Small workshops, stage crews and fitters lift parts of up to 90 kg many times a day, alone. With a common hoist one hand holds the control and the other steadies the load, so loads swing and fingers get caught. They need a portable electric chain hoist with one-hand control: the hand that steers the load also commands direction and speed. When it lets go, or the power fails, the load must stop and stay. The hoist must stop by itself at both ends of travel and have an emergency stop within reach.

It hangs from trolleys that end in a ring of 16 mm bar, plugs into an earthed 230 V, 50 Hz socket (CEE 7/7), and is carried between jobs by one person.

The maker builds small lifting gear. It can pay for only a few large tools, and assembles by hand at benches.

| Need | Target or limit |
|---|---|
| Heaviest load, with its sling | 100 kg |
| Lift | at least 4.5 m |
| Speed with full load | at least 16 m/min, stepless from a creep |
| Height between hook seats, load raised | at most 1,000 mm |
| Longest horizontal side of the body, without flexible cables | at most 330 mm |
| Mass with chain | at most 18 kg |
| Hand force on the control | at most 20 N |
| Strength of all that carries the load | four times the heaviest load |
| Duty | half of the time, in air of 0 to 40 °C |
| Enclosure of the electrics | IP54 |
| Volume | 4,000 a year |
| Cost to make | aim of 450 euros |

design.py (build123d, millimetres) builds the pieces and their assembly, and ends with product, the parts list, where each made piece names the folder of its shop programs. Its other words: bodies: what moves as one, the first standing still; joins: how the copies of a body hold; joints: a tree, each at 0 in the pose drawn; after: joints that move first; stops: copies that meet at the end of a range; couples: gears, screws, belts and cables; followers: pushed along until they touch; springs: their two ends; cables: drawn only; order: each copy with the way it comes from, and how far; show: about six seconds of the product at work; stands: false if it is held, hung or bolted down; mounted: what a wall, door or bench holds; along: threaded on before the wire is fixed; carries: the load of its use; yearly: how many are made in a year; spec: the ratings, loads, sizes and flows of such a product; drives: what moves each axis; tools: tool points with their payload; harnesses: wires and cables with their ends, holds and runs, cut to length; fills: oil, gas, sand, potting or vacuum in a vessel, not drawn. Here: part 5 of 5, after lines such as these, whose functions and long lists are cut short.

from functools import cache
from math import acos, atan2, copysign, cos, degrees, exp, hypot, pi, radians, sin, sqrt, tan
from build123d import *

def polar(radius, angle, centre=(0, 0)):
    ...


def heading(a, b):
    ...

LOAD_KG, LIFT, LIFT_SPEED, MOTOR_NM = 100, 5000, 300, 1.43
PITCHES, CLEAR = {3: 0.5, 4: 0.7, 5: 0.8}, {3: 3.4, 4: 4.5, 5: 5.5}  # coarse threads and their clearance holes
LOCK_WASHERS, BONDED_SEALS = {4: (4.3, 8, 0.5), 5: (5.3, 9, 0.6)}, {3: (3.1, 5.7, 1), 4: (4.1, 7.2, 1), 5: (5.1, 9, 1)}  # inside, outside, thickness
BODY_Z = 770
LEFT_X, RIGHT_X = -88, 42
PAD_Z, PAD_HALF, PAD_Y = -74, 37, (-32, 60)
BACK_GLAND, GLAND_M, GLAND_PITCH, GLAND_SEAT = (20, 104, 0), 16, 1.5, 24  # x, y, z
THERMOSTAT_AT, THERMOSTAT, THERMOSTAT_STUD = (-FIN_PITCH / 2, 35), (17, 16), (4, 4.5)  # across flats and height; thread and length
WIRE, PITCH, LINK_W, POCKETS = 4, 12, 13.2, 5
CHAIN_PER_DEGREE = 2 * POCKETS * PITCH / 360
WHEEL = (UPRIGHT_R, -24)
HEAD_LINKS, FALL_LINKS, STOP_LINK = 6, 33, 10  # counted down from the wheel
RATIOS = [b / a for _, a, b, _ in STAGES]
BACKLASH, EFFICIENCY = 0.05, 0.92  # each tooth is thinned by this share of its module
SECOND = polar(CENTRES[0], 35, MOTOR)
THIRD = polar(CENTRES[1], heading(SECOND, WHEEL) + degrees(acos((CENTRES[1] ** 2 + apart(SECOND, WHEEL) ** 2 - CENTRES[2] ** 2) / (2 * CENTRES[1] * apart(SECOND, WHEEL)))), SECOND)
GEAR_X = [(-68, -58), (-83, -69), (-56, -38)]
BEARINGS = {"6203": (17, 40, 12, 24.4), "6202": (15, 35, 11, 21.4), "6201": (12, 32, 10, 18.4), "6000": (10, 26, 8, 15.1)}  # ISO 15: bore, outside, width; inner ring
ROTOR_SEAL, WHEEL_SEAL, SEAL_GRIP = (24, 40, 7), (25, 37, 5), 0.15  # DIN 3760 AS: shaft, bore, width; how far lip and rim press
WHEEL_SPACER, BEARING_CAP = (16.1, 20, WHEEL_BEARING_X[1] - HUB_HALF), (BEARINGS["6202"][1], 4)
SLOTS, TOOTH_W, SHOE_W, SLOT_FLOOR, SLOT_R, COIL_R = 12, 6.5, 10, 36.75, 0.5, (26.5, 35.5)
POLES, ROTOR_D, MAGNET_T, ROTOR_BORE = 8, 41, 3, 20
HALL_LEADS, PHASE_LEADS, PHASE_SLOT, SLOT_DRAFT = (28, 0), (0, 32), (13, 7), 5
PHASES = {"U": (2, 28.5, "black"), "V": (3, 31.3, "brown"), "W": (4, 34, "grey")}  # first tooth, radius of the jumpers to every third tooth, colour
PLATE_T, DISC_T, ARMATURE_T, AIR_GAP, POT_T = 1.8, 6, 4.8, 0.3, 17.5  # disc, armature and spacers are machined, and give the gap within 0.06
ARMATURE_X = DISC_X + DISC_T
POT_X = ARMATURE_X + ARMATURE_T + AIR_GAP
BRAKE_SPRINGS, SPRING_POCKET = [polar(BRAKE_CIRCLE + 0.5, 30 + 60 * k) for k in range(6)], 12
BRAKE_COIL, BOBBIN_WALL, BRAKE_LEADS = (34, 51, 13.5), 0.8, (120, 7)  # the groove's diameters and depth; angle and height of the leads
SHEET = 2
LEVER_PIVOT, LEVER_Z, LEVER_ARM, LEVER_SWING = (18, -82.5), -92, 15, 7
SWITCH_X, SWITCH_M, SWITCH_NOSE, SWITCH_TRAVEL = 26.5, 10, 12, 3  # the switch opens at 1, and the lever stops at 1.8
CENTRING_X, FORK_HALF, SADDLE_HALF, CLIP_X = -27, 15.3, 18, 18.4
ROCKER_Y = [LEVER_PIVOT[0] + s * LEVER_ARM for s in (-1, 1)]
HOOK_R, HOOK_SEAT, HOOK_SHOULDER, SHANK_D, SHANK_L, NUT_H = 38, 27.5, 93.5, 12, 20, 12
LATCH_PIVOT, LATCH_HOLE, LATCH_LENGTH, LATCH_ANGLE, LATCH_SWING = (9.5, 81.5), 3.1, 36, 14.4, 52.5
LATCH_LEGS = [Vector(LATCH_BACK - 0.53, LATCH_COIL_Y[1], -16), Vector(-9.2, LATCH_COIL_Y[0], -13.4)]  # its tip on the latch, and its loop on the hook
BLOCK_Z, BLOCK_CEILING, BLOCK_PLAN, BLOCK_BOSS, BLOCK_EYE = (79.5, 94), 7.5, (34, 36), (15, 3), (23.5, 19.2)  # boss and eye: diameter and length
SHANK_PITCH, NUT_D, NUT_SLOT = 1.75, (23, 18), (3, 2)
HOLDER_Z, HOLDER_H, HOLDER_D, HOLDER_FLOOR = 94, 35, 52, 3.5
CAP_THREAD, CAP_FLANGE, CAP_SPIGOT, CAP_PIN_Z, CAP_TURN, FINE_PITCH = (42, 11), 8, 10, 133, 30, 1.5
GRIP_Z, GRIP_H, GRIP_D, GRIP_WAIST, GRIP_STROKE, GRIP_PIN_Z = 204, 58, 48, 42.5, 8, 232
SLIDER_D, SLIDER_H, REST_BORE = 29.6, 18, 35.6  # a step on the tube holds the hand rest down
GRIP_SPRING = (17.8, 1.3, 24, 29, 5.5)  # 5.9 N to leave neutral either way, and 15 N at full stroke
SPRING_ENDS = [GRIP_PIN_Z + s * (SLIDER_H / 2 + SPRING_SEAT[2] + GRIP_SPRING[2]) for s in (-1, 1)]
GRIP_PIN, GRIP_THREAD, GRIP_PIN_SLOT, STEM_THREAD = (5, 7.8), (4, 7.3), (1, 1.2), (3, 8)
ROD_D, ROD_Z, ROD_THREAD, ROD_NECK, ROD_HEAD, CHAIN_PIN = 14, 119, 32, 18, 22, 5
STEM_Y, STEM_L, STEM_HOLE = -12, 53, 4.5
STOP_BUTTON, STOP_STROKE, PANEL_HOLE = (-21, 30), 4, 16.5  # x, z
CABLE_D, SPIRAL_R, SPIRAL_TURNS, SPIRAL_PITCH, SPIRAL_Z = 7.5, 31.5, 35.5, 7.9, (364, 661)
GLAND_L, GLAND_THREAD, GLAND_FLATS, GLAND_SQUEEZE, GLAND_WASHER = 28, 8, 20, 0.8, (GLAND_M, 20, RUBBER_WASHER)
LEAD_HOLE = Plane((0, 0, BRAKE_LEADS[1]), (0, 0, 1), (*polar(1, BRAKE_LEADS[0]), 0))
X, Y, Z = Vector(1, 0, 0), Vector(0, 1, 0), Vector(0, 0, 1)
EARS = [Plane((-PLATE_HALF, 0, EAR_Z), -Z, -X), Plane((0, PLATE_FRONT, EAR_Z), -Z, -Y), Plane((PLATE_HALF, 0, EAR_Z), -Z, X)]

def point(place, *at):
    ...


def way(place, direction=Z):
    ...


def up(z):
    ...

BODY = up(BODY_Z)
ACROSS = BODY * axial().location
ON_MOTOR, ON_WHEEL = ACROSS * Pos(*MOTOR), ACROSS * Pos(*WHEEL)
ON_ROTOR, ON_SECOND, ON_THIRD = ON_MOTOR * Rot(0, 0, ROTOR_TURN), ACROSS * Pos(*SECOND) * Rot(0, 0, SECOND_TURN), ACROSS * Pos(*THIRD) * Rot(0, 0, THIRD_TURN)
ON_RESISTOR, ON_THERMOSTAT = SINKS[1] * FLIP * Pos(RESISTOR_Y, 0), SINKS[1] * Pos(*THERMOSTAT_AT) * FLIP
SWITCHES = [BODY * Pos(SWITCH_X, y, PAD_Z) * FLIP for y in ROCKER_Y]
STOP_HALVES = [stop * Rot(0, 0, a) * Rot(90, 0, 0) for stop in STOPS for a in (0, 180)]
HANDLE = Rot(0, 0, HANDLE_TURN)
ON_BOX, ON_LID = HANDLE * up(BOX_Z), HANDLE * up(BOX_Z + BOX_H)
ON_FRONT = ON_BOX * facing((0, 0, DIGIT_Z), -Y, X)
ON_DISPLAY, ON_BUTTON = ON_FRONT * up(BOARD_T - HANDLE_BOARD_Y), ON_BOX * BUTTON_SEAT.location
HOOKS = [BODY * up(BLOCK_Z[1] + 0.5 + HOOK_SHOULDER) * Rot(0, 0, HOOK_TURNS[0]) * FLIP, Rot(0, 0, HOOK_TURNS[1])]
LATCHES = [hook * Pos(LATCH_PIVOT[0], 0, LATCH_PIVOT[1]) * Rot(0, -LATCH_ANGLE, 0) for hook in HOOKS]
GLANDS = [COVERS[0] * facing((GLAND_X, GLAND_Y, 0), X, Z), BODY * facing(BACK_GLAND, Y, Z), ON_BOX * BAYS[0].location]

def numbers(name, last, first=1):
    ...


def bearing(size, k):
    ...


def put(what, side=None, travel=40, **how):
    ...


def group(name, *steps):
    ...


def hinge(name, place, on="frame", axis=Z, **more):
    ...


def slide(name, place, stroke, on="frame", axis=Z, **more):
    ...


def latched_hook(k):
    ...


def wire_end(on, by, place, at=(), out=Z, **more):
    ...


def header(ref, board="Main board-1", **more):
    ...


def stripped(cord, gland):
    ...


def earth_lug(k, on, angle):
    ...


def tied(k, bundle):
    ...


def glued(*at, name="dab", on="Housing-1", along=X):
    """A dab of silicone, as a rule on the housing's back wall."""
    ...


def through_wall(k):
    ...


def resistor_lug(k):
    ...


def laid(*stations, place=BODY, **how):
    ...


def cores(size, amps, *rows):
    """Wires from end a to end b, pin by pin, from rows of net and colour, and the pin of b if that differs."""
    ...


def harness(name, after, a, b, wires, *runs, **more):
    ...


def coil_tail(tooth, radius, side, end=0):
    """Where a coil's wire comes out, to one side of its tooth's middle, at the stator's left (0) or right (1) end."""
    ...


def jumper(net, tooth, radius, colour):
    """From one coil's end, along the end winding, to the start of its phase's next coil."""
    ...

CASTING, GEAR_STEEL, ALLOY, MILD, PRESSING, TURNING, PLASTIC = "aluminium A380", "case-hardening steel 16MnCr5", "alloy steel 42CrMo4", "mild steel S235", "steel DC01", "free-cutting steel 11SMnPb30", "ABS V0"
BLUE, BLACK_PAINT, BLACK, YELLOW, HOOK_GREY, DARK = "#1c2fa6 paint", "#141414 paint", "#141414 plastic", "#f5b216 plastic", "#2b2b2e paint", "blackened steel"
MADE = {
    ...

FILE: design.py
    "Gear case": (CASTING, "aluminium"), "Case gasket": ("rubber NBR", "black rubber"), "Motor cover": (CASTING, "aluminium"),
    "Main board": ("FR4", "green plastic"), "Hall board": ("FR4", "green plastic"), "Handle board": ("FR4", "green plastic"), "Board pad": ("PC", BLACK),
    "Stator core": ("electrical steel M400-50A", "steel"), "Rotor core": ("electrical steel M400-50A", "steel"), "Stator coil": ("copper winding", "copper"),
    "Slot liner": ("polyester film", "white plastic"), "End insulator": ("PA6-GF30 V0", "white plastic"), "Slot wedge": ("aramid paper", "white plastic"),
    "Friction plate": ("steel C45", "steel"), "Brake hub": ("sintered steel", "steel"), "Armature": (MILD, "zinc steel"), "Brake pot": (MILD, "zinc steel"),
    "Brake disc": ("bakelite", "brown plastic"),  # a phenolic friction compound with fibres
    "Brake bobbin": ("PA6-GF30 V0", BLACK), "Brake coil": ("copper winding", "copper"), "Brake spacer": (TURNING, "zinc steel"),
    **{name: (GEAR_STEEL, "steel") for name in ("Rotor shaft", "Second shaft", "Third shaft", "First gear", "Second gear", "Third gear", "Chain wheel")},
    "Wheel shaft": (ALLOY, "steel"), "Wheel spacer": (TURNING, DARK), "Left guide": ("cast steel", DARK), "Right guide": ("cast steel", DARK), "Stripper": ("steel C45", DARK), "Chain stop": ("sintered steel", DARK),
    **{name: (PRESSING, "zinc steel") for name in ("Mounting plate", "Lever fork", "Limit lever", "Lever saddle", "Coil plate", "Cable hanger", "Bag holder", "Bag rim")},
    **{name: ("spring steel", DARK) for name in ("Brake spring", "Buffer spring", "Centring spring", "Grip spring", "Latch spring")},
    "Guard band": (PRESSING, BLACK_PAINT), "Guard end": (PRESSING, BLACK_PAINT), "Guard post": (MILD, BLACK_PAINT),
    "Lever pin": (TURNING, "zinc steel"), **{name: ("fabric", "black fabric") for name in ("Chain bag", "Bag floor", "Bag collar")},
    "Hook": (ALLOY, HOOK_GREY), "Latch": (PRESSING, HOOK_GREY), **{name: (ALLOY, DARK) for name in ("Hook block", "Hook nut", "Load rod")},
    **{name: (ALLOY, "#3c3c38 phosphated steel") for name in ("Hook holder", "Holder cap")},
    **{name: ("aluminium 6061-T6", "#363633 anodised aluminium") for name in ("Guide tube", "Tube collar")}, "Spring seat": (PRESSING, "zinc steel"), "Spring spacer": ("aluminium 6061-T6", "aluminium"),
    "Hand rest": ("PA6", BLACK), "Grip": ("acetal (POM)", BLACK), "Slider": ("acetal (POM)", "white plastic"), "Grip pin": (TURNING, "zinc steel"),
    **{name: ("brass C360", "brass") for name in ("Magnet stem", "Magnet sleeve")},
    "Control box": (PLASTIC, YELLOW), "Box lid": (PLASTIC, YELLOW), "Front panel": ("PC", BLACK), "Display window": ("acrylic", "clear"),
}
# The M3, guide, resistor, mount and set screws, the grip pin and the magnet stem go in with thread locker, which is not listed
STANDARD = {
    "Cover screw": "ISO4762 M5x20", "Guard screw": "ISO4762 M5x100", "Guide screw": "ISO4762 M5x20", "Motor screw": "ISO7380 M5x16", "Case screw": "ISO4762 M5x16", "Plate screw": "ISO4762 M5x10", "Brake screw": "ISO4762 M4x40",
    "Stop screw": "ISO4762 M4x16", "Suspension bolt": "ISO4762 M8x60", "Suspension nut": "ISO7040 M8", "Sink screw": "ISO7045 M4x10", "Earth screw": "ISO7045 M4x6", "Mount screw": "ISO7045 M4x8",
    "Board screw": "ISO7045 M3x14", "Module screw": "ISO7045 M3x10", "Hall screw": "ISO7045 M3x6", "Box screw": "ISO7045 M3x10", "Resistor screw": "ISO7045 M4x8", "Skirt screw": "ISO7045 M4x10",
    "Skirt nut": "ISO10511 M4", "Ear screw": "ISO7045 M5x12", "Ear nut": "ISO7040 M5", "Bag screw": "ISO7045 M4x12", "Bag nut": "ISO10511 M4", "Lid screw": "TAPPING 2.9x13", "Hanger screw": "TAPPING 3.9x9.5", "Set screw": "ISO4026 M4x4",
    "Post screw": "ISO10642 M3x8", "Fixing screw": "ISO4762 M5x12", "Case dowel": "ISO2338 5x20", "Pin clip": "DIN6799 3.2", "Spring rivet": "RIVET 3x2", "Latch rivet": "RIVET 3x13",
    **{f"Bearing {size} {part}": f"BEARING {size}" for size in BEARINGS for part in ("inner", "outer")},
}
CHAIN, SPIRAL = "calibrated load chain EN 818-7 grade T 4x12", "spiral cable PUR 7x0.25 mm2 with straight ends"
CORD_SET = "mains cord set H05RN-F 3G1.0 with moulded plug CEE 7/7, 250 V 16 A"
CLAD_RESISTOR = "aluminium-housed braking resistor HS150, 200 ohm 150 W, with solder lugs"
LIMIT, EMERGENCY = "sealed plunger limit switch M10x1, 1 NC, 30 V 1 A, with leads", "emergency stop switch 16 mm, twist release, 2 NC, 250 V 3 A"
UNITS = {
    "Load chain": (CHAIN, "steel", DARK, {"grams": 1850}),
    "Chain fall": (CHAIN, "steel", DARK, {}),
    "Coiled cable": (SPIRAL, "TPU", BLACK, {"grams": 440}), "Upper lead": (SPIRAL, "TPU", BLACK, {"grams": 35}), "Lower lead": (SPIRAL, "TPU", BLACK, {"grams": 30}),  # one cable in three pieces, whose seven cores run right through
    **{name: ("cable gland M16x1.5, 5 to 10 mm", "PA6", BLACK, {"threads": [{"male": True, "d": 16, "pitch": 1.5, "from": [0, 0, 0], "to": [0, 0, -GLAND_THREAD]}]}) for name in ("Gland", "Mains gland")},
    "Mains cord": (CORD_SET, "rubber", "#333333 rubber", {"grams": 75}), "Mains plug": (CORD_SET, "PVC", "#333333 plastic", {}),
    **{name: (CORD_SET, "brass", "nickel", {}) for name in ("Plug pin", "Plug contact")},
    "Cable tie": ("cable tie 3 x 100", "PA6", BLACK, {"flexible": True}), "Twist tie": ("coated twist tie wire", "PVC", BLACK, {"flexible": True}),
    "Limit switch": (LIMIT, "PA6", BLACK, {"threads": [{"male": True, "d": 10, "pitch": 1, "from": [0, 0, 0], "to": [0, 0, -20]}]}), "Switch plunger": (LIMIT, "acetal (POM)", BLACK, {}),
    "Stop switch": (EMERGENCY, "PA6", BLACK, {"threads": [{"male": True, "d": 16, "pitch": 1, "from": [0, 0, 0], "to": [0, 0, -12]}]}), "Stop button": (EMERGENCY, "PA6", "red plastic", {}),
    **{name: (f"lock nut M16x{pitch}", "PA6", BLACK, {"threads": [{"male": False, "d": 16, "pitch": pitch, "from": [0, 0, 0], "to": [0, 0, height]}]}) for name, pitch, height in (("Switch nut", 1, 3), ("Gland nut", GLAND_PITCH, 5))},
    "Power module": ("three-phase IGBT power module STGIPS10C60-H, 600 V 10 A", "bakelite", BLACK, {"grams": 13}),
    **{name: ("seven-segment LED display 10 mm, 2 V 10 mA", "PC", finish, {}) for name, finish in (("Display", BLACK), ("Display segments", "light grey plastic"))},
    "Braking resistor": (CLAD_RESISTOR, "aluminium", "aluminium", {}), "Resistor core": (CLAD_RESISTOR, "ceramic steatite", "white plastic", {}), "Resistor lug": (CLAD_RESISTOR, "copper", "tin", {}),
    "Thermostat": ("bimetal thermostat KSD301 with M4 stud, 1 NC, opens at 120 C, 250 V 10 A, with leads", "brass", "brass",
                   {"grams": 12, "threads": [{"male": True, "d": THERMOSTAT_STUD[0], "pitch": PITCHES[THERMOSTAT_STUD[0]], "from": [0, 0, 0], "to": [0, 0, -THERMOSTAT_STUD[1]]}]}),
    "Board spacer": ("spacer 6 x 3.2 x 8", "PA6", "white plastic", {}), "Bearing cap": ("rubber-covered sealing end cap {} x {}".format(*BEARING_CAP), "rubber NBR", "black rubber", {}),
    "Rotor magnet": ("NdFeB arc magnet N35SH", "steel", "nickel", {}), "Grip magnet": ("NdFeB rod magnet 4x20", "steel", "nickel", {}),
    "Sensor ring": ("bonded ferrite ring magnet, 8 poles", "ferrite", BLACK, {"grams": 20}),
    "Gear key": ("key DIN 6885 A 5x5x16, 42CrMo4 quenched and tempered", ALLOY, "steel", {}), "Short key": ("key DIN 6885 A 5x5x12", "steel", "steel", {}), "Wheel key": ("key DIN 6885 A 5x5x22", "steel", "steel", {}),
    "Brake key": ("key DIN 6885 A 4x4x8", "steel", "steel", {}), "Chain pin": ("hardened pin 5 f7 x 20", "steel", "steel", {}),
    **{name: (f"circlip {size}", "spring steel", DARK, {"flexible": True}) for name, size in (("Pin circlip", "DIN 471 22"), ("Gear circlip", "DIN 471 17"), ("Wheel circlip", "DIN 471 15"), ("Hub circlip", "DIN 471 12"), ("Stop ring", "DIN 472 40"))},
    **{name: (f"slotted spring pin ISO 8752 {size}", "spring steel", DARK, {}) for name, size in (("Nut pin", "3x18"), ("Cap pin", "4x50"), ("Stator pin", "4x12"), ("Tube pin", "3x8"))},
    "Tie mount": ("screw-on cable tie mount M4", "PA6", "white plastic", {}), "Grommet": ("cable grommet 16 x 4 for a 4.5 wall", "rubber", "black rubber", {}),
    "Lock washer": ("serrated lock washer DIN 6798 A 4.3", "spring steel", "zinc steel", {}), "Safety washer": ("ribbed lock washer S5, 9 x 5.3 x 0.6", "spring steel", DARK, {}),
    **{name: ("bonded sealing washer {} x {} x {}".format(*BONDED_SEALS[size]), f"rubber {compound}", "black rubber", {})
       for name, size, compound in (("Sealing washer", 5, "NBR"), ("Sink washer", 4, "FKM"), ("Lid washer", 3, "NBR"))},
    "Lid seal": ("sponge sealing cord EPDM 2 x 2.5 mm, joined to a ring", "foam", "black rubber", {}), "Gland washer": ("sealing washer for M16 cable glands, 20 x 1.2", "rubber NBR", "black rubber", {}),
    "Button washer": ("sealing washer 16 x 20 x 1.2", "rubber NBR", "black rubber", {}),
    "Latch sleeve": ("spacer sleeve 5.5 x 3.1 x 2.5", "steel", DARK, {}), "Rod seal": ("O-ring 18 x 2.5", "rubber NBR", "black rubber", {}),
    "Lead grommet": ("oval cable grommet 13 x 7 for a 4 wall", "rubber", "black rubber", {}), "Hall grommet": ("oval cable grommet 22 x 7 for a 3 wall", "rubber", "black rubber", {}),
    "Switch washer": ("sealing washer 10 x 13.5 x 1.2", "rubber NBR", "black rubber", {}),
    **{name: ("radial shaft seal DIN 3760 AS {} x {} x {}".format(*sizes), "rubber NBR", "black rubber", {}) for name, sizes in (("Rotor seal", ROTOR_SEAL), ("Wheel seal", WHEEL_SEAL))},
    "Wave washer": ("wave washer 34.5 x 29.5 x 0.4 for bearing preload", "spring steel", DARK, {"flexible": True}),
    **{name: ("needle thrust bearing AXK 1226 with washers", "steel", "steel", {}) for name in ("Thrust washer", "Thrust cage")},
}
PIECES = {name: {"folder": name.lower().replace(" ", "_"), "material": material, "finish": finish} for name, (material, finish) in MADE.items()}
PIECES |= {name: {"bought": size} for name, size in STANDARD.items()}
PIECES |= {name: {"bought": kind, "material": material, "finish": finish, **more} for name, (kind, material, finish, more) in UNITS.items()}
PIECES["Latch spring"]["flexible"] = True
for name in ("Cover screw", "Guard screw", "Suspension bolt", "Sink screw", "Latch rivet"):
    PIECES[name]["finish"] = DARK
for name, male, d, pitch, start, end in (("Hook", True, SHANK_D, SHANK_PITCH, HOOK_SHOULDER + SHANK_L, HOOK_SHOULDER + SHANK_L - NUT_H - 2), ("Hook nut", False, SHANK_D, SHANK_PITCH, 0, NUT_H),
                                         ("Hook holder", False, CAP_THREAD[0], FINE_PITCH, HOLDER_H, HOLDER_H - CAP_THREAD[1]), ("Holder cap", True, CAP_THREAD[0], FINE_PITCH, 0, -CAP_THREAD[1]),
                                         ("Holder cap", False, ROD_D, FINE_PITCH, -CAP_THREAD[1], CAP_FLANGE + CAP_SPIGOT), ("Load rod", True, ROD_D, FINE_PITCH, 0, ROD_THREAD),
                                         *((name, True, size, PITCHES[size], 0, -reach) for name, (size, reach) in (("Grip pin", GRIP_THREAD), ("Magnet stem", STEM_THREAD)))):
    PIECES[name].setdefault("threads", []).append({"male": male, "d": d, "pitch": pitch, "from": [0, 0, start], "to": [0, 0, end]})
PIECES["Slider"]["threads"] = [{"male": False, "d": size, "pitch": PITCHES[size], "from": list(mouth), "to": list(mouth + into * reach)}
                               for (size, reach), mouth, into in ((GRIP_THREAD, Y * SLIDER_D / 2, -Y), (STEM_THREAD, Vector(0, STEM_Y, SLIDER_H / 2), -Z))]

RATIO = RATIOS[0] * RATIOS[1] * RATIOS[2]
PAYS_OUT_Z = BODY_Z + WHEEL[1] - (HEAD_LINKS - 1) * PITCH
SEATS = [("6203", 1, "Rotor shaft-1"), ("6202", 1, "Rotor shaft-1"), ("6000", 1, "Second shaft-1"), ("6000", 2, "Second shaft-1"),
         ("6201", 1, "Third shaft-1"), ("6201", 2, "Third shaft-1"), ("6203", 2, "Wheel shaft-1"), ("6202", 2, "Wheel shaft-1")]
SPRING_SEATS = [(1, "lower seat", -1), (2, "upper seat", 1)]
HOOK_NAMES = [(1, "top hook", "top latch"), (2, "load hook", "load latch")]
CONTROL_CORES = cores("0.25 mm2", 0.15, "+12V red", "0V black", "DOWN white", "UP yellow", "STOP brown", "RAISE green", "LOWER blue")
BOND = cores("1 mm2 silicone", 0, "PE green-yellow")

product = {
    "name": "Electric chain hoist with one-hand control, 100 kg",
    "yearly": 4000,
    "pieces": PIECES,
    "bodies": {
        "frame": ["Housing-1"],
        "rotor": ["Rotor shaft-1", "Rotor core-1", *numbers("Rotor magnet", POLES), "Sensor ring-1", "Brake hub-1", "Brake key-1", "Hub circlip-1", "Brake disc-1", "Bearing 6203 inner-1", "Bearing 6202 inner-1"],
        "second shaft": ["Second shaft-1", "First gear-1", "Short key-1", *numbers("Bearing 6000 inner", 2)],
        "third shaft": ["Third shaft-1", "Second gear-1", "Short key-2", *numbers("Bearing 6201 inner", 2)],
        "chain wheel": ["Wheel shaft-1", "Chain wheel-1", "Third gear-1", "Gear key-1", "Wheel key-1", "Gear circlip-1", "Wheel spacer-1", "Wheel circlip-1", "Bearing 6203 inner-2", "Bearing 6202 inner-2"],
        "brake": ["Armature-1"],
        "limit lever": ["Limit lever-1", "Lever saddle-1", *numbers("Spring rivet", 2), "Lever pin-1", *numbers("Pin clip", 2)],
        "upper limit": ["Switch plunger-1"],
        "lower limit": ["Switch plunger-2"],
        "handle": ["Load rod-1", "Rod seal-1", "Chain pin-1", "Pin circlip-1", "Chain fall-1", *numbers("Chain stop", 2), *numbers("Stop screw", 2), *numbers("Lock washer", 10, 9), "Buffer spring-1", "Hook holder-1", "Thrust washer-1", "Holder cap-1", "Cap pin-1",
                   "Set screw-1", "Guide tube-1", "Hand rest-1", "Tube collar-1", "Tube pin-1", "Spring spacer-1", "Control box-1", *numbers("Box screw", 3), "Box lid-1", "Lid seal-1",
                   *numbers("Lid screw", 4), *numbers("Hanger screw", 2), *numbers("Cable hanger", 5, 4), *numbers("Cable tie", 10, 7), "Lower lead-1", "Gland-2", "Front panel-1", "Display window-1", "Handle board-1", "Display-1",
                   "Display segments-1", "Gland washer-3", "Gland nut-1", "Stop switch-1", "Button washer-1", "Switch nut-1", *numbers("Lid washer", 4)],
        "grip": ["Grip-1", "Slider-1", "Grip pin-1", "Magnet stem-1", "Magnet sleeve-1", "Grip magnet-1"],
        **{name: [f"Spring seat-{k}", f"Grip spring-{k}"] for k, name, _ in SPRING_SEATS},
        "stop button": ["Stop button-1"],
        **{hook: [f"{name}-{k}" for name in ("Hook", "Hook nut", "Nut pin", "Latch rivet", "Latch spring")] + numbers("Latch sleeve", 2 * k, 2 * k - 1) + ["Thrust cage-1"] * (k - 1) for k, hook, _ in HOOK_NAMES},
        **{latch: [f"Latch-{k}"] for k, _, latch in HOOK_NAMES},
    },
    "joins": [
        *[[bearing(size, k)[0], shaft, "press"] for size, k, shaft in SEATS],
        ["Rotor seal-1", "Housing-1", "press"], ["Wheel seal-1", "Housing-1", "press"], ["Bearing cap-1", "Housing-1", "press"],
        ["Stator pin-1", "Housing-1", "press"], ["Stator core-1", "Housing-1", "press"],  # the stator is shrunk into the warm housing
        ["Rotor core-1", "Rotor shaft-1", "press"], ["Sensor ring-1", "Rotor shaft-1", "glue"],
        *[[magnet, "Rotor core-1", "glue"] for magnet in numbers("Rotor magnet", POLES)],
        # The whole stator is dipped in varnish
        *[[piece, "Stator core-1", "glue"] for piece in numbers("Slot liner", SLOTS) + numbers("End insulator", 2)],
        *[[piece, coil, "glue"] for name in ("Slot liner", "Slot wedge") for piece, coil in zip(numbers(name, SLOTS), numbers("Stator coil", SLOTS))],
        ["Brake coil-1", "Brake bobbin-1", "glue"], ["Brake bobbin-1", "Brake pot-1", "glue"],  # potted in resin
        ["First gear-1", "Second shaft-1", "press"], ["Second gear-1", "Third shaft-1", "press"], *[[pin, "Housing-1", "press"] for pin in numbers("Case dowel", 2)],
        ["Lever fork-1", "Mounting plate-1", "weld"], ["Lever saddle-1", "Limit lever-1", "weld"],
        ["Guard band-1", "Guard end-1", "weld"], *[[post, "Guard end-1", "weld"] for post in numbers("Guard post", 4)],
        ["Nut pin-1", "Hook nut-1", "press"], ["Nut pin-2", "Hook nut-2", "press"], ["Cap pin-1", "Holder cap-1", "press"],  # each pair is cross-drilled once it is screwed together, not piece by piece
        ["Hand rest-1", "Guide tube-1", "press"], ["Tube pin-1", "Tube collar-1", "press"], ["Magnet sleeve-1", "Magnet stem-1", "glue"], ["Grip magnet-1", "Magnet sleeve-1", "glue"],
        *[[tie, other, "tie"] for k, tie in enumerate(numbers("Cable tie", 10)) for other in (f"Cable hanger-{k // 2 + 1}", "Upper lead-1" if k < 6 else "Lower lead-1")],
        ["Mains gland-1", "Mains cord-1", "clamp"], ["Gland-1", "Upper lead-1", "clamp"], ["Gland-2", "Lower lead-1", "clamp"], ["Twist tie-1", "Mains cord-1", "tie"],
        ["Bag collar-1", "Chain bag-1", "sew"], ["Bag floor-1", "Chain bag-1", "sew"],
        *[[gasket, sink, "glue"] for gasket, sink in zip(numbers("Sink gasket", 2), numbers("Heat sink", 2))],
        ["Board pad-1", "Heat sink-1", "glue"], ["Front panel-1", "Control box-1", "glue"], ["Display window-1", "Front panel-1", "glue"], ["Display-1", "Handle board-1", "solder"], ["Power module-1", "Main board-1", "solder"],
    ],
    "joints": [
        hinge("chain wheel", ON_WHEEL, range=[0, LIFT / CHAIN_PER_DEGREE]),
        hinge("third shaft", ON_THIRD * up(GEAR_X[2][0])),
        hinge("second shaft", ON_SECOND * up(GEAR_X[0][0])),
        hinge("rotor", ON_ROTOR),
        {"name": "lift", "type": "cord", "on": "frame", "moves": "handle", "at": [0, 0, PAYS_OUT_Z + WIRE / 2], "axis": [0, 0, -1], "range": [0, LIFT]},
        slide("brake", ON_MOTOR * up(ARMATURE_X), [0, AIR_GAP]),
        hinge("limit lever", ACROSS * Pos(*LEVER_PIVOT), range=[-LEVER_SWING, LEVER_SWING]),
        *[slide(name, place, [0, SWITCH_TRAVEL], axis=-Z) for name, place in zip(("upper limit", "lower limit"), SWITCHES)],
        slide("grip", up(GRIP_PIN_Z), [-GRIP_STROKE, GRIP_STROKE], "handle", holds_by="hand"),
        *[slide(name, up(GRIP_PIN_Z + s * SLIDER_H / 2), [0, GRIP_STROKE], "handle", Z * s) for _, name, s in SPRING_SEATS],
        slide("stop button", ON_BUTTON, [0, STOP_STROKE], "handle", -Z),
        hinge("top hook", BODY * up(BLOCK_Z[1])),
        hinge("load hook", up(HOLDER_Z), "handle"),
        *[hinge(latch, LATCHES[k - 1], hook, Y, range=[0, LATCH_SWING]) for k, hook, latch in HOOK_NAMES],
    ],
    "stops": [
        *[{"joint": "grip", "at": s * GRIP_STROKE, "between": ["Grip pin-1", "Guide tube-1"]} for s in (-1, 1)],
        *[{"joint": name, "at": 0, "between": [f"Spring seat-{k}", "Guide tube-1"]} for k, name, _ in SPRING_SEATS],
        {"joint": "brake", "at": 0, "between": ["Armature-1", "Brake disc-1"]}, {"joint": "brake", "at": AIR_GAP, "between": ["Armature-1", "Brake pot-1"]},
        *[{"joint": latch, "at": at, "between": [f"Latch-{k}", f"Hook-{k}"]} for k, _, latch in HOOK_NAMES for at in (0, LATCH_SWING)],
        *[{"joint": "limit lever", "at": s * LEVER_SWING, "between": ["Lever saddle-1", "Mounting plate-1"]} for s in (-1, 1)],
    ],
    "couples": [
        {"follows": "lift", "drive": "chain wheel", "ratio": CHAIN_PER_DEGREE, "drum": "Chain wheel-1"},
        {"follows": "third shaft", "drive": "chain wheel", "ratio": -RATIOS[2], "between": ["Third shaft-1", "Third gear-1"]},
        {"follows": "second shaft", "drive": "third shaft", "ratio": -RATIOS[1], "between": ["Second shaft-1", "Second gear-1"]},
        {"follows": "rotor", "drive": "second shaft", "ratio": -RATIOS[0], "between": ["Rotor shaft-1", "First gear-1"]},
    ],
    "followers": [
        *[{"joint": name, "between": [plunger, "Limit lever-1"], "toward": -1} for name, plunger in zip(("upper limit", "lower limit"), numbers("Switch plunger", 2))],
        *[{"joint": name, "between": [f"Spring seat-{k}", "Slider-1"], "toward": -1} for k, name, _ in SPRING_SEATS],
    ],
    "springs": [
        *[{"copy": spring, "from": ["frame", point(ON_MOTOR, *at, POT_X + SPRING_POCKET)], "to": ["brake", point(ON_MOTOR, *at, POT_X - AIR_GAP)]} for spring, at in zip(numbers("Brake spring", 6), BRAKE_SPRINGS)],
        *[{"copy": spring, "from": ["frame", point(BODY, CENTRING_X, y, PAD_Z)], "to": ["limit lever", point(BODY, CENTRING_X, y, LEVER_Z + SHEET)]} for spring, y in zip(numbers("Centring spring", 2), ROCKER_Y)],
        *[{"copy": f"Grip spring-{k}", "from": ["handle", [0, 0, SPRING_ENDS[k - 1]]], "to": [name, [0, 0, SPRING_ENDS[k - 1] - s * GRIP_SPRING[2]]]} for k, name, s in SPRING_SEATS],
        *[{"copy": f"Latch spring-{k}", "from": [hook, point(LATCHES[k - 1], *LATCH_LEGS[1])], "to": [latch, point(LATCHES[k - 1], *LATCH_LEGS[0])]} for k, hook, latch in HOOK_NAMES],
        {"copy": "Coiled cable-1", "from": ["frame", [0, 0, SPIRAL_Z[1]]], "to": ["handle", [0, 0, SPIRAL_Z[0]]]},
    ],
    "drives": [{"joint": "chain wheel", "by": ["Stator core-1", "Rotor core-1"], "rated": round(MOTOR_NM * RATIO * EFFICIENCY), "peak": round(1.5 * MOTOR_NM * RATIO * EFFICIENCY),
                "speed": LIFT_SPEED / CHAIN_PER_DEGREE, "brake": True}],
    "tools": [{"on": "Hook-2", "at": [0, 0, HOOK_SEAT], "payload_kg": LOAD_KG}],
    "carries": [{"on": ["Hook-2"], "newtons": round(9.81 * LOAD_KG)}],
    "fills": [{"in": "Gear case-1", "of": "lithium grease", "litres": 0.07}],
    # Supplies: mains 230 V 3.5 A through Mains gland-1 and a 6.3 A fuse on the main board; earth to a stud in the housing, and from there to both heat sinks; the covers bear on housing and sinks with bare metal.
    #   On the board: 325 V 2 A for the power module, 15 V 0.1 A for its gates, 5 V 0.05 A for controller and Hall board, isolated 12 V 0.15 A for handle and limit switches.
    # Motor: power module, harnesses Phases and Hall; jumpers and Star point join its coils.
    # Overload: the controller reads the motor's current across shunt R3 and refuses to lift; the module trips by itself at 2.45 A, 2.2 kN, under the brake's 4.2 kN. A hoist of this kind has no slip clutch.
    # Brake: mains through a contact of each relay, then a half-wave rectifier and switch Q2, harness Brake; 103 V for 0.2 s, then 59 V 0.24 A.
    #   The contacts break only AC. Q2 opens the DC side, so that the coil empties into the link; the controller watches Q2's drain.
    # Braking resistor: chopper Q1, harness Resistor; 240 W for 17 s, 60 W mean, at which its sink peaks at 102 C in air of 40 C, reckoned without the guard. Its thermostat: harness Thermostat.
    # Line relay K2 is held through the stop button's first contact and the thermostat. Dropped, it takes the mains off the link, opens the brake's circuit, and drains the link to 60 V in 2.7 s.
    # Run relay K1 is held through the stop button's second contact, the handle's RAISE or LOWER line, and that direction's limit switch. Dropped, it cuts the gates' supply and opens the brake's circuit.
    #   Harnesses Stop, Upper limit and Lower limit.
    # Grip sensors and display: handle board, serial data over the coiled cable, harnesses Control and Handle.
    # The programs of the two controllers are not part of this design
    "harnesses": [
        harness("Mains", "Grommet-1", stripped("Mains cord-1", GLANDS[0]), header("J1", by="screw"), [*cores("1 mm2", 3.5, "L brown", "N blue"), ["PE", "a.3", "earth.1", "1 mm2 green-yellow"]],
                laid("a", 85, (70, 89, 2), (62, 89, 14), (78, 90, 19), "b", cover="sleeve"), laid("a", 150, (75, 86, -12), (50, 72, -20), (34, 52, -8), (28, 56, 10), "earth"), ends={"earth": earth_lug(0, "Housing-1", -90)}),
        harness("Right bond", "Grommet-1", earth_lug(1, "Housing-1", -90), earth_lug(3, "Heat sink-1", 45), BOND, laid("a", 150, (35, 86, 12), (45, 88, -30), (85, 84, -36), "b")),
        harness("Left bond", "Grommet-1", earth_lug(2, "Housing-1", 45), earth_lug(4, "Heat sink-2", 0), BOND, laid("a", 42, (-48, 96, 16), "dab", 140, (-100, 80, 44), (-125, 68, 34), "b"), holds=glued(-70, 99.4, 22)),
        {"name": "Phases", "after": "Grommet-1", "holds": {"fork": {"at": point(ON_MOTOR, *PHASE_LEADS, RIGHT_X - 3.5), "along": [1, 0, 0]}},
         "ends": {"b": header("J2", fitted_in_place=True), **{phase: coil_tail(PHASES[phase][0], PHASE_LEADS[1], side, 1) | {"out": [1, -8 * side, 2 * abs(side)]} for phase, side in zip(PHASES, (1, 0, -1))}},
         "runs": [["U", 16.3, "fork"], ["V", 3.5, "fork"], ["W", 16.3, "fork"], laid("fork", 150, (47, -56, 32), (53, -46, 40), (46, -18, 42), (28, -8, 38), (30, 0, 20), (54, -8, 12), "b", cover="sleeve")],
         "wires": [[phase, f"{phase}.1", f"b.{k + 1}", f"AWG20 silicone 600 V {PHASES[phase][2]}", 1.5] for k, phase in enumerate(PHASES)]},
        *[jumper(f"{phase}{k + 1}", tooth + 3 * k, radius, colour) for phase, (tooth, radius, colour) in PHASES.items() for k in range(3)],
        {"name": "Star point", "after": "Stator coil-12", "ends": {phase: coil_tail(tooth + 9, radius, 1) for phase, (tooth, radius, _) in PHASES.items()},
         "runs": [["U", 22, "V"], ["V", 24, "W"]], "wires": [["STAR", f"{phase}.1", "V.1", "AWG22 PTFE 600 V blue", 1.5] for phase in "UW"]},
        harness("Hall", "Hall board-1", header("J1", "Hall board-1", out=[1, 0, 0]), header("J5", fitted_in_place=True),
                cores("AWG26 600 V", 0.02, "+5V red", "HALL_A yellow", "HALL_B green", "HALL_C blue", "GND black"),
                laid("a", 72, (52, -25, -10), (52, -27, -28), (53, -40, -39), "tie", 110, (52, -76, -43), (56, -78, -54), (62, -60, -56), (70, -50, -48), "b", cover="sleeve"), holds=tied(2, 6.2)),
        harness("Brake", "Grommet-1", wire_end("Brake coil-1", "lead", ON_MOTOR * up(POT_X) * LEAD_HOLE.location, (0, 0, BRAKE_COIL[1] / 2 - 0.6), row=[1, 0, 0], pitch=1.8), header("J4", fitted_in_place=True),
                cores("AWG22 PTFE 600 V", 0.24, "COIL red", "BRAKE black 3"), laid("a", 130, (74, -77, 38), (56, -66, 52), (42, -40, 52), (58, -23, 48), "b")),
        harness("Resistor", "Grommet-1", resistor_lug(0), header("J3", fitted_in_place=True),
                [["HV", "a.1", "b.1", "AWG20 silicone 600 V red", 0.9], ["CHOP", "far.1", "b.2", "AWG20 silicone 600 V white", 0.9]],
                ["a", 21.5, "fork"], laid("far", 135, (-120, -40, 0), (-118, 40, 0), "fork"),
                laid("fork", 115, (-104, 74, 16), (-96, 84, -14), "dab", 66, (-42, 84, 10), "wall", 85, (0, 76, 14), (24, 50, 16), "tie", 150, (22, 16, 26), (6, 12, 40), (12, 8, 58), (45, 4, 58), "b", cover="twisted"),
                ends={"far": resistor_lug(1)}, holds={"fork": {"at": point(BODY, -118, 62, 0), "along": [1, 0, 0]}, **glued(-70, 99.4, 0), **tied(0, 4), **through_wall(0)}),
        harness("Thermostat", "Grommet-1", wire_end("Thermostat-1", "lead", ON_THERMOSTAT, (0, 0, THERMOSTAT[1]), row=[0, 0, 1]), header("J9", fitted_in_place=True),
                cores("AWG22 silicone 600 V", 0.04, "STOP brown", "COOL grey 4"),
                laid("a", 85, (-124, 6, -37), (-141, 28, -38), "sink", 150, (-135, 74, -38), (-112, 70, -52), (-96, 88, -32), "dab", 62, (-42, 88, -17), "wall", 52, (3, 90, -20), "right", 140, (52, 88, -40), (54, 58, -60), (64, 30, -56), "b", cover="twisted"),
                holds={**glued(-148.8, 48, -38, name="sink", on="Heat sink-2", along=Y), **glued(-70, 98.8, -22), **through_wall(1), **glued(24, 98.2, -26, name="right")}),
        *[harness(name, "Grommet-1", wire_end(f"Limit switch-{k + 1}", "lead", SWITCHES[k], (0, 0, -20), -Z, row=[0, 1, 0]), header(f"J{7 + k}"), cores("AWG24", 0.04, f"{order} white", f"{net} black {2 + k}"),
                  laid("a", 150, (40, ROCKER_Y[k], -45), (45, ROCKER_Y[k] + 2, -14), (53, ROCKER_Y[k] + 2, -5), (60, ROCKER_Y[k] - 4, -20), (65, ROCKER_Y[k] - 6 - 9 * k, -43), "b", cover="twisted"))
          for k, (name, order, net) in enumerate((("Upper limit", "RAISE", "TOP"), ("Lower limit", "LOWER", "BOTTOM")))],
        harness("Control", "Grommet-1", stripped("Upper lead-1", GLANDS[1]), header("J6"), CONTROL_CORES, laid("a", 42, "tie", 150, (38, 48, -18), (46, 52, 0), (56, 64, -10), (54, 60, -34), (64, 50, -48), "b"), holds=tied(1, 4.5)),
        harness("Handle", "Lower lead-1", stripped("Lower lead-1", GLANDS[2]), header("J1", "Handle board-1", fitted_in_place=True), CONTROL_CORES, laid("a", 55, (28, 6, 34), (19, 2, 46), "b", place=ON_BOX)),
        harness("Stop", "@handle board", wire_end("Stop switch-1", "solder", ON_BUTTON, (0, 0, -30), -Z, row=way(HANDLE, X), pitch=3.5), header("J2", "Handle board-1"),
                cores("AWG24", 0.05, "STOP brown", "+12V red", "+12V red", "RUN grey"), laid("a", 38, (-24, -6, 33), (-22, -4, 45), "b", place=ON_BOX)),
    ],
    "cables": [
        {"d": WIRE, "finish": DARK, "through": [["frame", [0, 0, PAYS_OUT_Z + WIRE / 2], [0, 0, -1]], ["handle", [0, 0, PAYS_OUT_Z - WIRE / 2], [0, 0, -1]]]},  # the chain that is paid out
    ],
    "order": [
        put("Housing-1"),
        put(bearing("6203", 1), X, 100),
        put("Stop ring-1", X, 90),
        put("Rotor seal-1", X, 90),
        group("stator", put("Stator core-1"), put(numbers("Slot liner", SLOTS), X, 60), put("End insulator-1", -X), put("End insulator-2", X),
              put(numbers("Stator coil", SLOTS), in_place="wound"), put(numbers("Slot wedge", SLOTS), X, 70)),
        put("@stator", X, 90),
        put("Stator pin-1", X),
        group("rotor", put("Rotor shaft-1"), put("Rotor core-1", X, 100), put(numbers("Rotor magnet", POLES), X, 100), put("Sensor ring-1", X, 50), put(bearing("6202", 1), X)),
        put("@rotor", X, 130),
        group("motor cover", put("Motor cover-1"), put(["Lead grommet-1", "Hall grommet-1"], -X), put("Tie mount-3", X), put("Mount screw-3", X),
              put("Wave washer-1", -X), put("Hall board-1", -X), put(numbers("Hall screw", 2), -X)),
        put("@motor cover", X),
        put(numbers("Safety washer", 3), X),
        put(numbers("Motor screw", 3), X),
        put("Brake key-1", path=[way(ON_ROTOR, X * 4), [30, 0, 0]]),
        put("Brake hub-1", X),
        put("Hub circlip-1", X),
        put("Friction plate-1", X),
        put("Brake disc-1", X),
        group("brake coil", put("Brake bobbin-1"), put("Brake coil-1", in_place="wound")),
        group("brake", put("Brake pot-1"), put("@brake coil", -X), put(numbers("Brake spring", 6), -X), put(numbers("Brake spacer", 3), -X), put("Armature-1", -X)),
        put("@brake", X),
        put(numbers("Lock washer", 8, 6), X),
        put(numbers("Brake screw", 3), X, 50),
        group("guide", put("Chain wheel-1"), put("Stripper-1", -Z, 60), put("Left guide-1", -X), put("Right guide-1", X), put(numbers("Guide screw", 2), X)),
        put("@guide", -Z, 100),
        put("Wheel seal-1", -X, 90),
        group("wheel shaft", put("Wheel shaft-1"), put(bearing("6203", 2), -X, 50), put("Wheel key-1", Y)),
        put("@wheel shaft", -X, 140),
        put("Stop ring-2", -X, 70),
        put("Wheel spacer-1", X),
        put(bearing("6202", 2), X),  # pressed by its inner ring, with the shaft's other end backed
        put("Wheel circlip-1", X),
        put("Bearing cap-1", X),
        put(numbers("Sealing washer", 10, 9), X),
        put(numbers("Fixing screw", 2), X),
        put("Gear key-1", path=[[0, 5, 0], [-60, 0, 0]]),
        group("third shaft", put("Third shaft-1"), put("Short key-2", way(ON_THIRD, X)), put("Second gear-1", -X), put(bearing("6201", 1), -X), put(bearing("6201", 2), X)),
        group("gear set", put("Second shaft-1"), put("Short key-1", way(ON_SECOND, X)), put("First gear-1", X), put(bearing("6000", 1), -X), put(bearing("6000", 2), X),
              put("@third shaft", (0, *polar(1, heading(SECOND, THIRD)))), put("Third gear-1", (0, *polar(1, heading(THIRD, WHEEL))))),
        put("@gear set", -X, 80),
        put("Gear circlip-1", -X),
        put(numbers("Case dowel", 2), -X, 60),
        put("Case gasket-1", -X, 60),
        put("Gear case-1", -X, 60),
        put(numbers("Safety washer", 8, 4), -X, 70),
        put(numbers("Case screw", 5), -X, 70),

        put(numbers("Switch washer", 2), -Z),
        *[put([switch, plunger], -Z) for switch, plunger in zip(numbers("Limit switch", 2), numbers("Switch plunger", 2))],
        group("lever", put("Limit lever-1"), put("Lever saddle-1", Z), put(numbers("Spring rivet", 2), Z)),
        group("limit gear", put("Mounting plate-1"), put("Lever fork-1", -Z), put("@lever", -Z), put("Lever pin-1", -X, 70), put(numbers("Pin clip", 2), Y, 12), put(numbers("Centring spring", 2), Z)),
        put("@limit gear", -Z),
        put(numbers("Safety washer", 12, 9), -Z),
        put(numbers("Plate screw", 4), -Z),
        put("Coil plate-1", -Z),
        put(numbers("Skirt nut", 4), -Z),
        put(numbers("Skirt screw", 2), X),
        put(numbers("Skirt screw", 4, 3), -X),
        put("Bag holder-1", -Z),
        put(numbers("Safety washer", 14, 13), -Z),
        put(numbers("Plate screw", 6, 5), -Z),
        put(numbers("Ear nut", 3), -Z),
        *[put(f"{name}-{k + 1}", ear.z_dir) for k, ear in enumerate(EARS) for name in ("Cable hanger", "Ear screw")],
        latched_hook(2),
        group("stem", put("Magnet stem-1"), put("Magnet sleeve-1", Z), put("Grip magnet-1", Z)),
        group("handle board", put("Handle board-1"), put(["Display-1", "Display segments-1"], way(ON_FRONT))),
        group("panel", put("Front panel-1"), put("Display window-1", way(ON_FRONT, -Z))),
        group("lid", put("Box lid-1"), put("Lid seal-1", -Z)),
        group("swivel", put("Hook holder-1"), put(["Thrust washer-1", "Thrust cage-1"], Z), put("@hook 2", -Z), put("Hook nut-2", Z), put("Nut pin-2", way(HOOKS[1], Y))),
        group("handle", put("Tube collar-1"), put("Tube pin-1", way(HANDLE, -X)), put("Control box-1", Z), put(numbers("Box screw", 3), Z, 80), put("@panel", way(ON_FRONT)),
              put("Button washer-1", way(ON_BUTTON)), put(["Stop switch-1", "Stop button-1"], way(ON_BUTTON)),
              put("Switch nut-1", path=[way(ON_BUTTON, Z * -30), [0, 0, 50]]), put("Gland washer-3", way(GLANDS[2])), put("Gland-2", way(GLANDS[2])), put("Gland nut-1", path=[way(GLANDS[2], Z * -10), [0, 0, 50]]),
              put("Grip spring-2", -Z), put("Spring seat-2", -Z), put("Slider-1", -Z), put("@stem", Z, 120), put("Load rod-1", Z, 230), put("Rod seal-1", Z),
              put("Guide tube-1", -Z, 170), put("Grip-1", -Z, 150), put("Grip pin-1", way(HANDLE, Y)), put("Spring seat-1", -Z, 120), put("Grip spring-1", -Z, 120), put("Spring spacer-1", -Z, 90),
              put("Hand rest-1", -Z, 90), put("Holder cap-1", -Z), put("Cap pin-1", (*polar(1, CAP_TURN), 0), 60), put("@swivel", -Z), put("Set screw-1", way(HOOKS[1], Y)),
              put("@handle board", Z, 70), put("Lower lead-1", in_place="threaded"), put("@lid", Z), put(numbers("Lid washer", 4), Z), put(numbers("Lid screw", 4), Z)),
        put(["Load chain-1", "Chain fall-1"], in_place="threaded"),
        put("Buffer spring-1", -Z, 340),
        put("Buffer spring-2", along="Load chain-1"),
        *[put(f"{name}-{k + first}", path=[way(half, Z * out), [0, -80, 0] if k < 2 else [80, 0, 0]])
          for name, first, out in (("Chain stop", 1, 8), ("Lock washer", 9, 8), ("Stop screw", 1, 16.5)) for k, half in enumerate(STOP_HALVES)],
        group("bag", put("Chain bag-1"), put("Bag floor-1", -Z, 150), put("Bag collar-1", Z), put(numbers("Bag rim", 2), Z)),
        put("@bag", -Z, 170),
        *[put(numbers("Bag screw", last, last - 1), path=[[inward, 0, 0], [0, 0, 11.5], [0, 60, 0]]) for last, inward in ((2, -28), (4, 28))],
        put(numbers("Bag nut", 2), X),
        put(numbers("Bag nut", 4, 3), -X),
        put("@handle", -Z),
        put("Chain pin-1", path=[[21.5, 0, 0], [0, -40, 0]]),
        put("Pin circlip-1", path=[[0, 0, 9], [0, -30, 0]]),
        put(numbers("Cable hanger", 5, 4), Z),
        put(numbers("Hanger screw", 2), Z),
        put("Gland washer-2", Y),
        put("Gland-1", Y),
        put(["Upper lead-1", "Coiled cable-1"], in_place="threaded"),
        put(numbers("Cable tie", 10), in_place="tied"),
        put(numbers("Tie mount", 2), X),
        put(numbers("Mount screw", 2), X),
        put(numbers("Grommet", 2), X, 70),
        *[put(numbers(name, *studs), side, 60) for studs, side in (((2,), X), ((3, 3), -X)) for name in ("Lock washer", "Earth screw")],
        group("main board", put("Main board-1"), put("Power module-1", X)),
        group("right sink", put("Heat sink-1"), put("Sink gasket-1", X)),
        group("right cover", put("Control cover-1"), put("@right sink", -X, 90), put(numbers("Post screw", 4), -X, 90), put(numbers("Sink washer", 4), X), put(numbers("Sink screw", 4), X),
              *[put(what, -X, 90) for what in ("Board pad-1", "Lock washer-4", "Earth screw-4", numbers("Board spacer", 4), "@main board", numbers("Module screw", 2), numbers("Board screw", 4))],
              put("Gland washer-1", X), put("Mains gland-1", X), put(["Mains cord-1", "Mains plug-1", *numbers("Plug pin", 2), "Plug contact-1"], X, 60)),
        group("left sink", put("Heat sink-2"), put("Sink gasket-2", -X)),
        group("left cover", put("End cover-1"), put("@left sink", X, 90), put(numbers("Post screw", 8, 5), X, 90), put(numbers("Sink washer", 8, 5), -X), put(numbers("Sink screw", 8, 5), -X),
              *[put(what, X, 90) for what in ("Thermostat-1", ["Braking resistor-1", "Resistor core-1", *numbers("Resistor lug", 2)], numbers("Resistor screw", 4), "Lock washer-5", "Earth screw-5")]),
        put("Cover gasket-2", -X),
        put("@left cover", -X),
        put(numbers("Sealing washer", 8, 5), -X, 90),
        group("guard", put("Guard end-1"), put(numbers("Guard post", 4), X, 90), put("Guard band-1", X, 110)),
        put("@guard", -X, 110),
        put(numbers("Guard screw", 4), -X, 110),
        put("Cover gasket-1", X, 70),
        put("@right cover", X, 70),
        put(numbers("Sealing washer", 4), X, 90),
        put(numbers("Cover screw", 4), X, 90),
        put("Twist tie-1", in_place="tied"),
        latched_hook(1),
        group("suspension", put("Hook block-1"), put("@hook 1", Z), put("Hook nut-1", -Z), put("Nut pin-1", way(HOOKS[0], Y))),
        put("@suspension", Z),
        put(numbers("Suspension bolt", 2), -X, 60),
        put(numbers("Suspension nut", 2), X),
    ],
    "show": [
        {"move": {"grip": -GRIP_STROKE, "brake": AIR_GAP}, "seconds": 0.3},
        {"move": {"chain wheel": 810}, "seconds": 1.6},
        {"move": {"grip": 0, "brake": 0}, "seconds": 0.3},
        {"move": {"load hook": 180, "load latch": LATCH_SWING, "top latch": LATCH_SWING}, "seconds": 0.8},
        {"move": {"load hook": 360, "load latch": 0, "top latch": 0}, "seconds": 0.8},
        {"move": {"grip": GRIP_STROKE, "brake": AIR_GAP}, "seconds": 0.3},
        {"move": {"chain wheel": 0}, "seconds": 1.6},
        {"move": {"grip": 0, "brake": 0}, "seconds": 0.3},
        {"move": {"stop button": STOP_STROKE}, "seconds": 0.3},
        {"move": {"stop button": 0}, "seconds": 0.3},
    ],
    "stands": False,
    "mounted": ["Hook-1"],
    "spec": {"grams": 16300, "volts": 230, "watts": 450, "ip": 54,
             "size": [None, None, 958],
             "work": [{"drive": "chain wheel", "by": "motor", "out": "lift", "travel": LIFT, "newtons": round(9.81 * LOAD_KG), "rated": round(1000 * MOTOR_NM * RATIO * EFFICIENCY)}],
             "mates": [["Hook-1", "hook, seat 28"], ["Hook-2", "hook, seat 28"], ["Mains plug-1", "plug CEE 7/7"],
                       ["Wheel shaft-1", "shaft seat 6203"], ["Wheel shaft-1", "shaft seat 6202"], ["Rotor shaft-1", "shaft seat 6203"], ["Rotor shaft-1", "shaft seat 6202"],
                       ["Housing-1", "housing seat 6203"], ["Motor cover-1", "housing seat 6202"]],
             "loads": [{"on": "Hook-2", "newtons": round(1.25 * 9.81 * LOAD_KG), "way": [0, 0, -1], "at": [0, 0, HOOK_SEAT]}]},
}
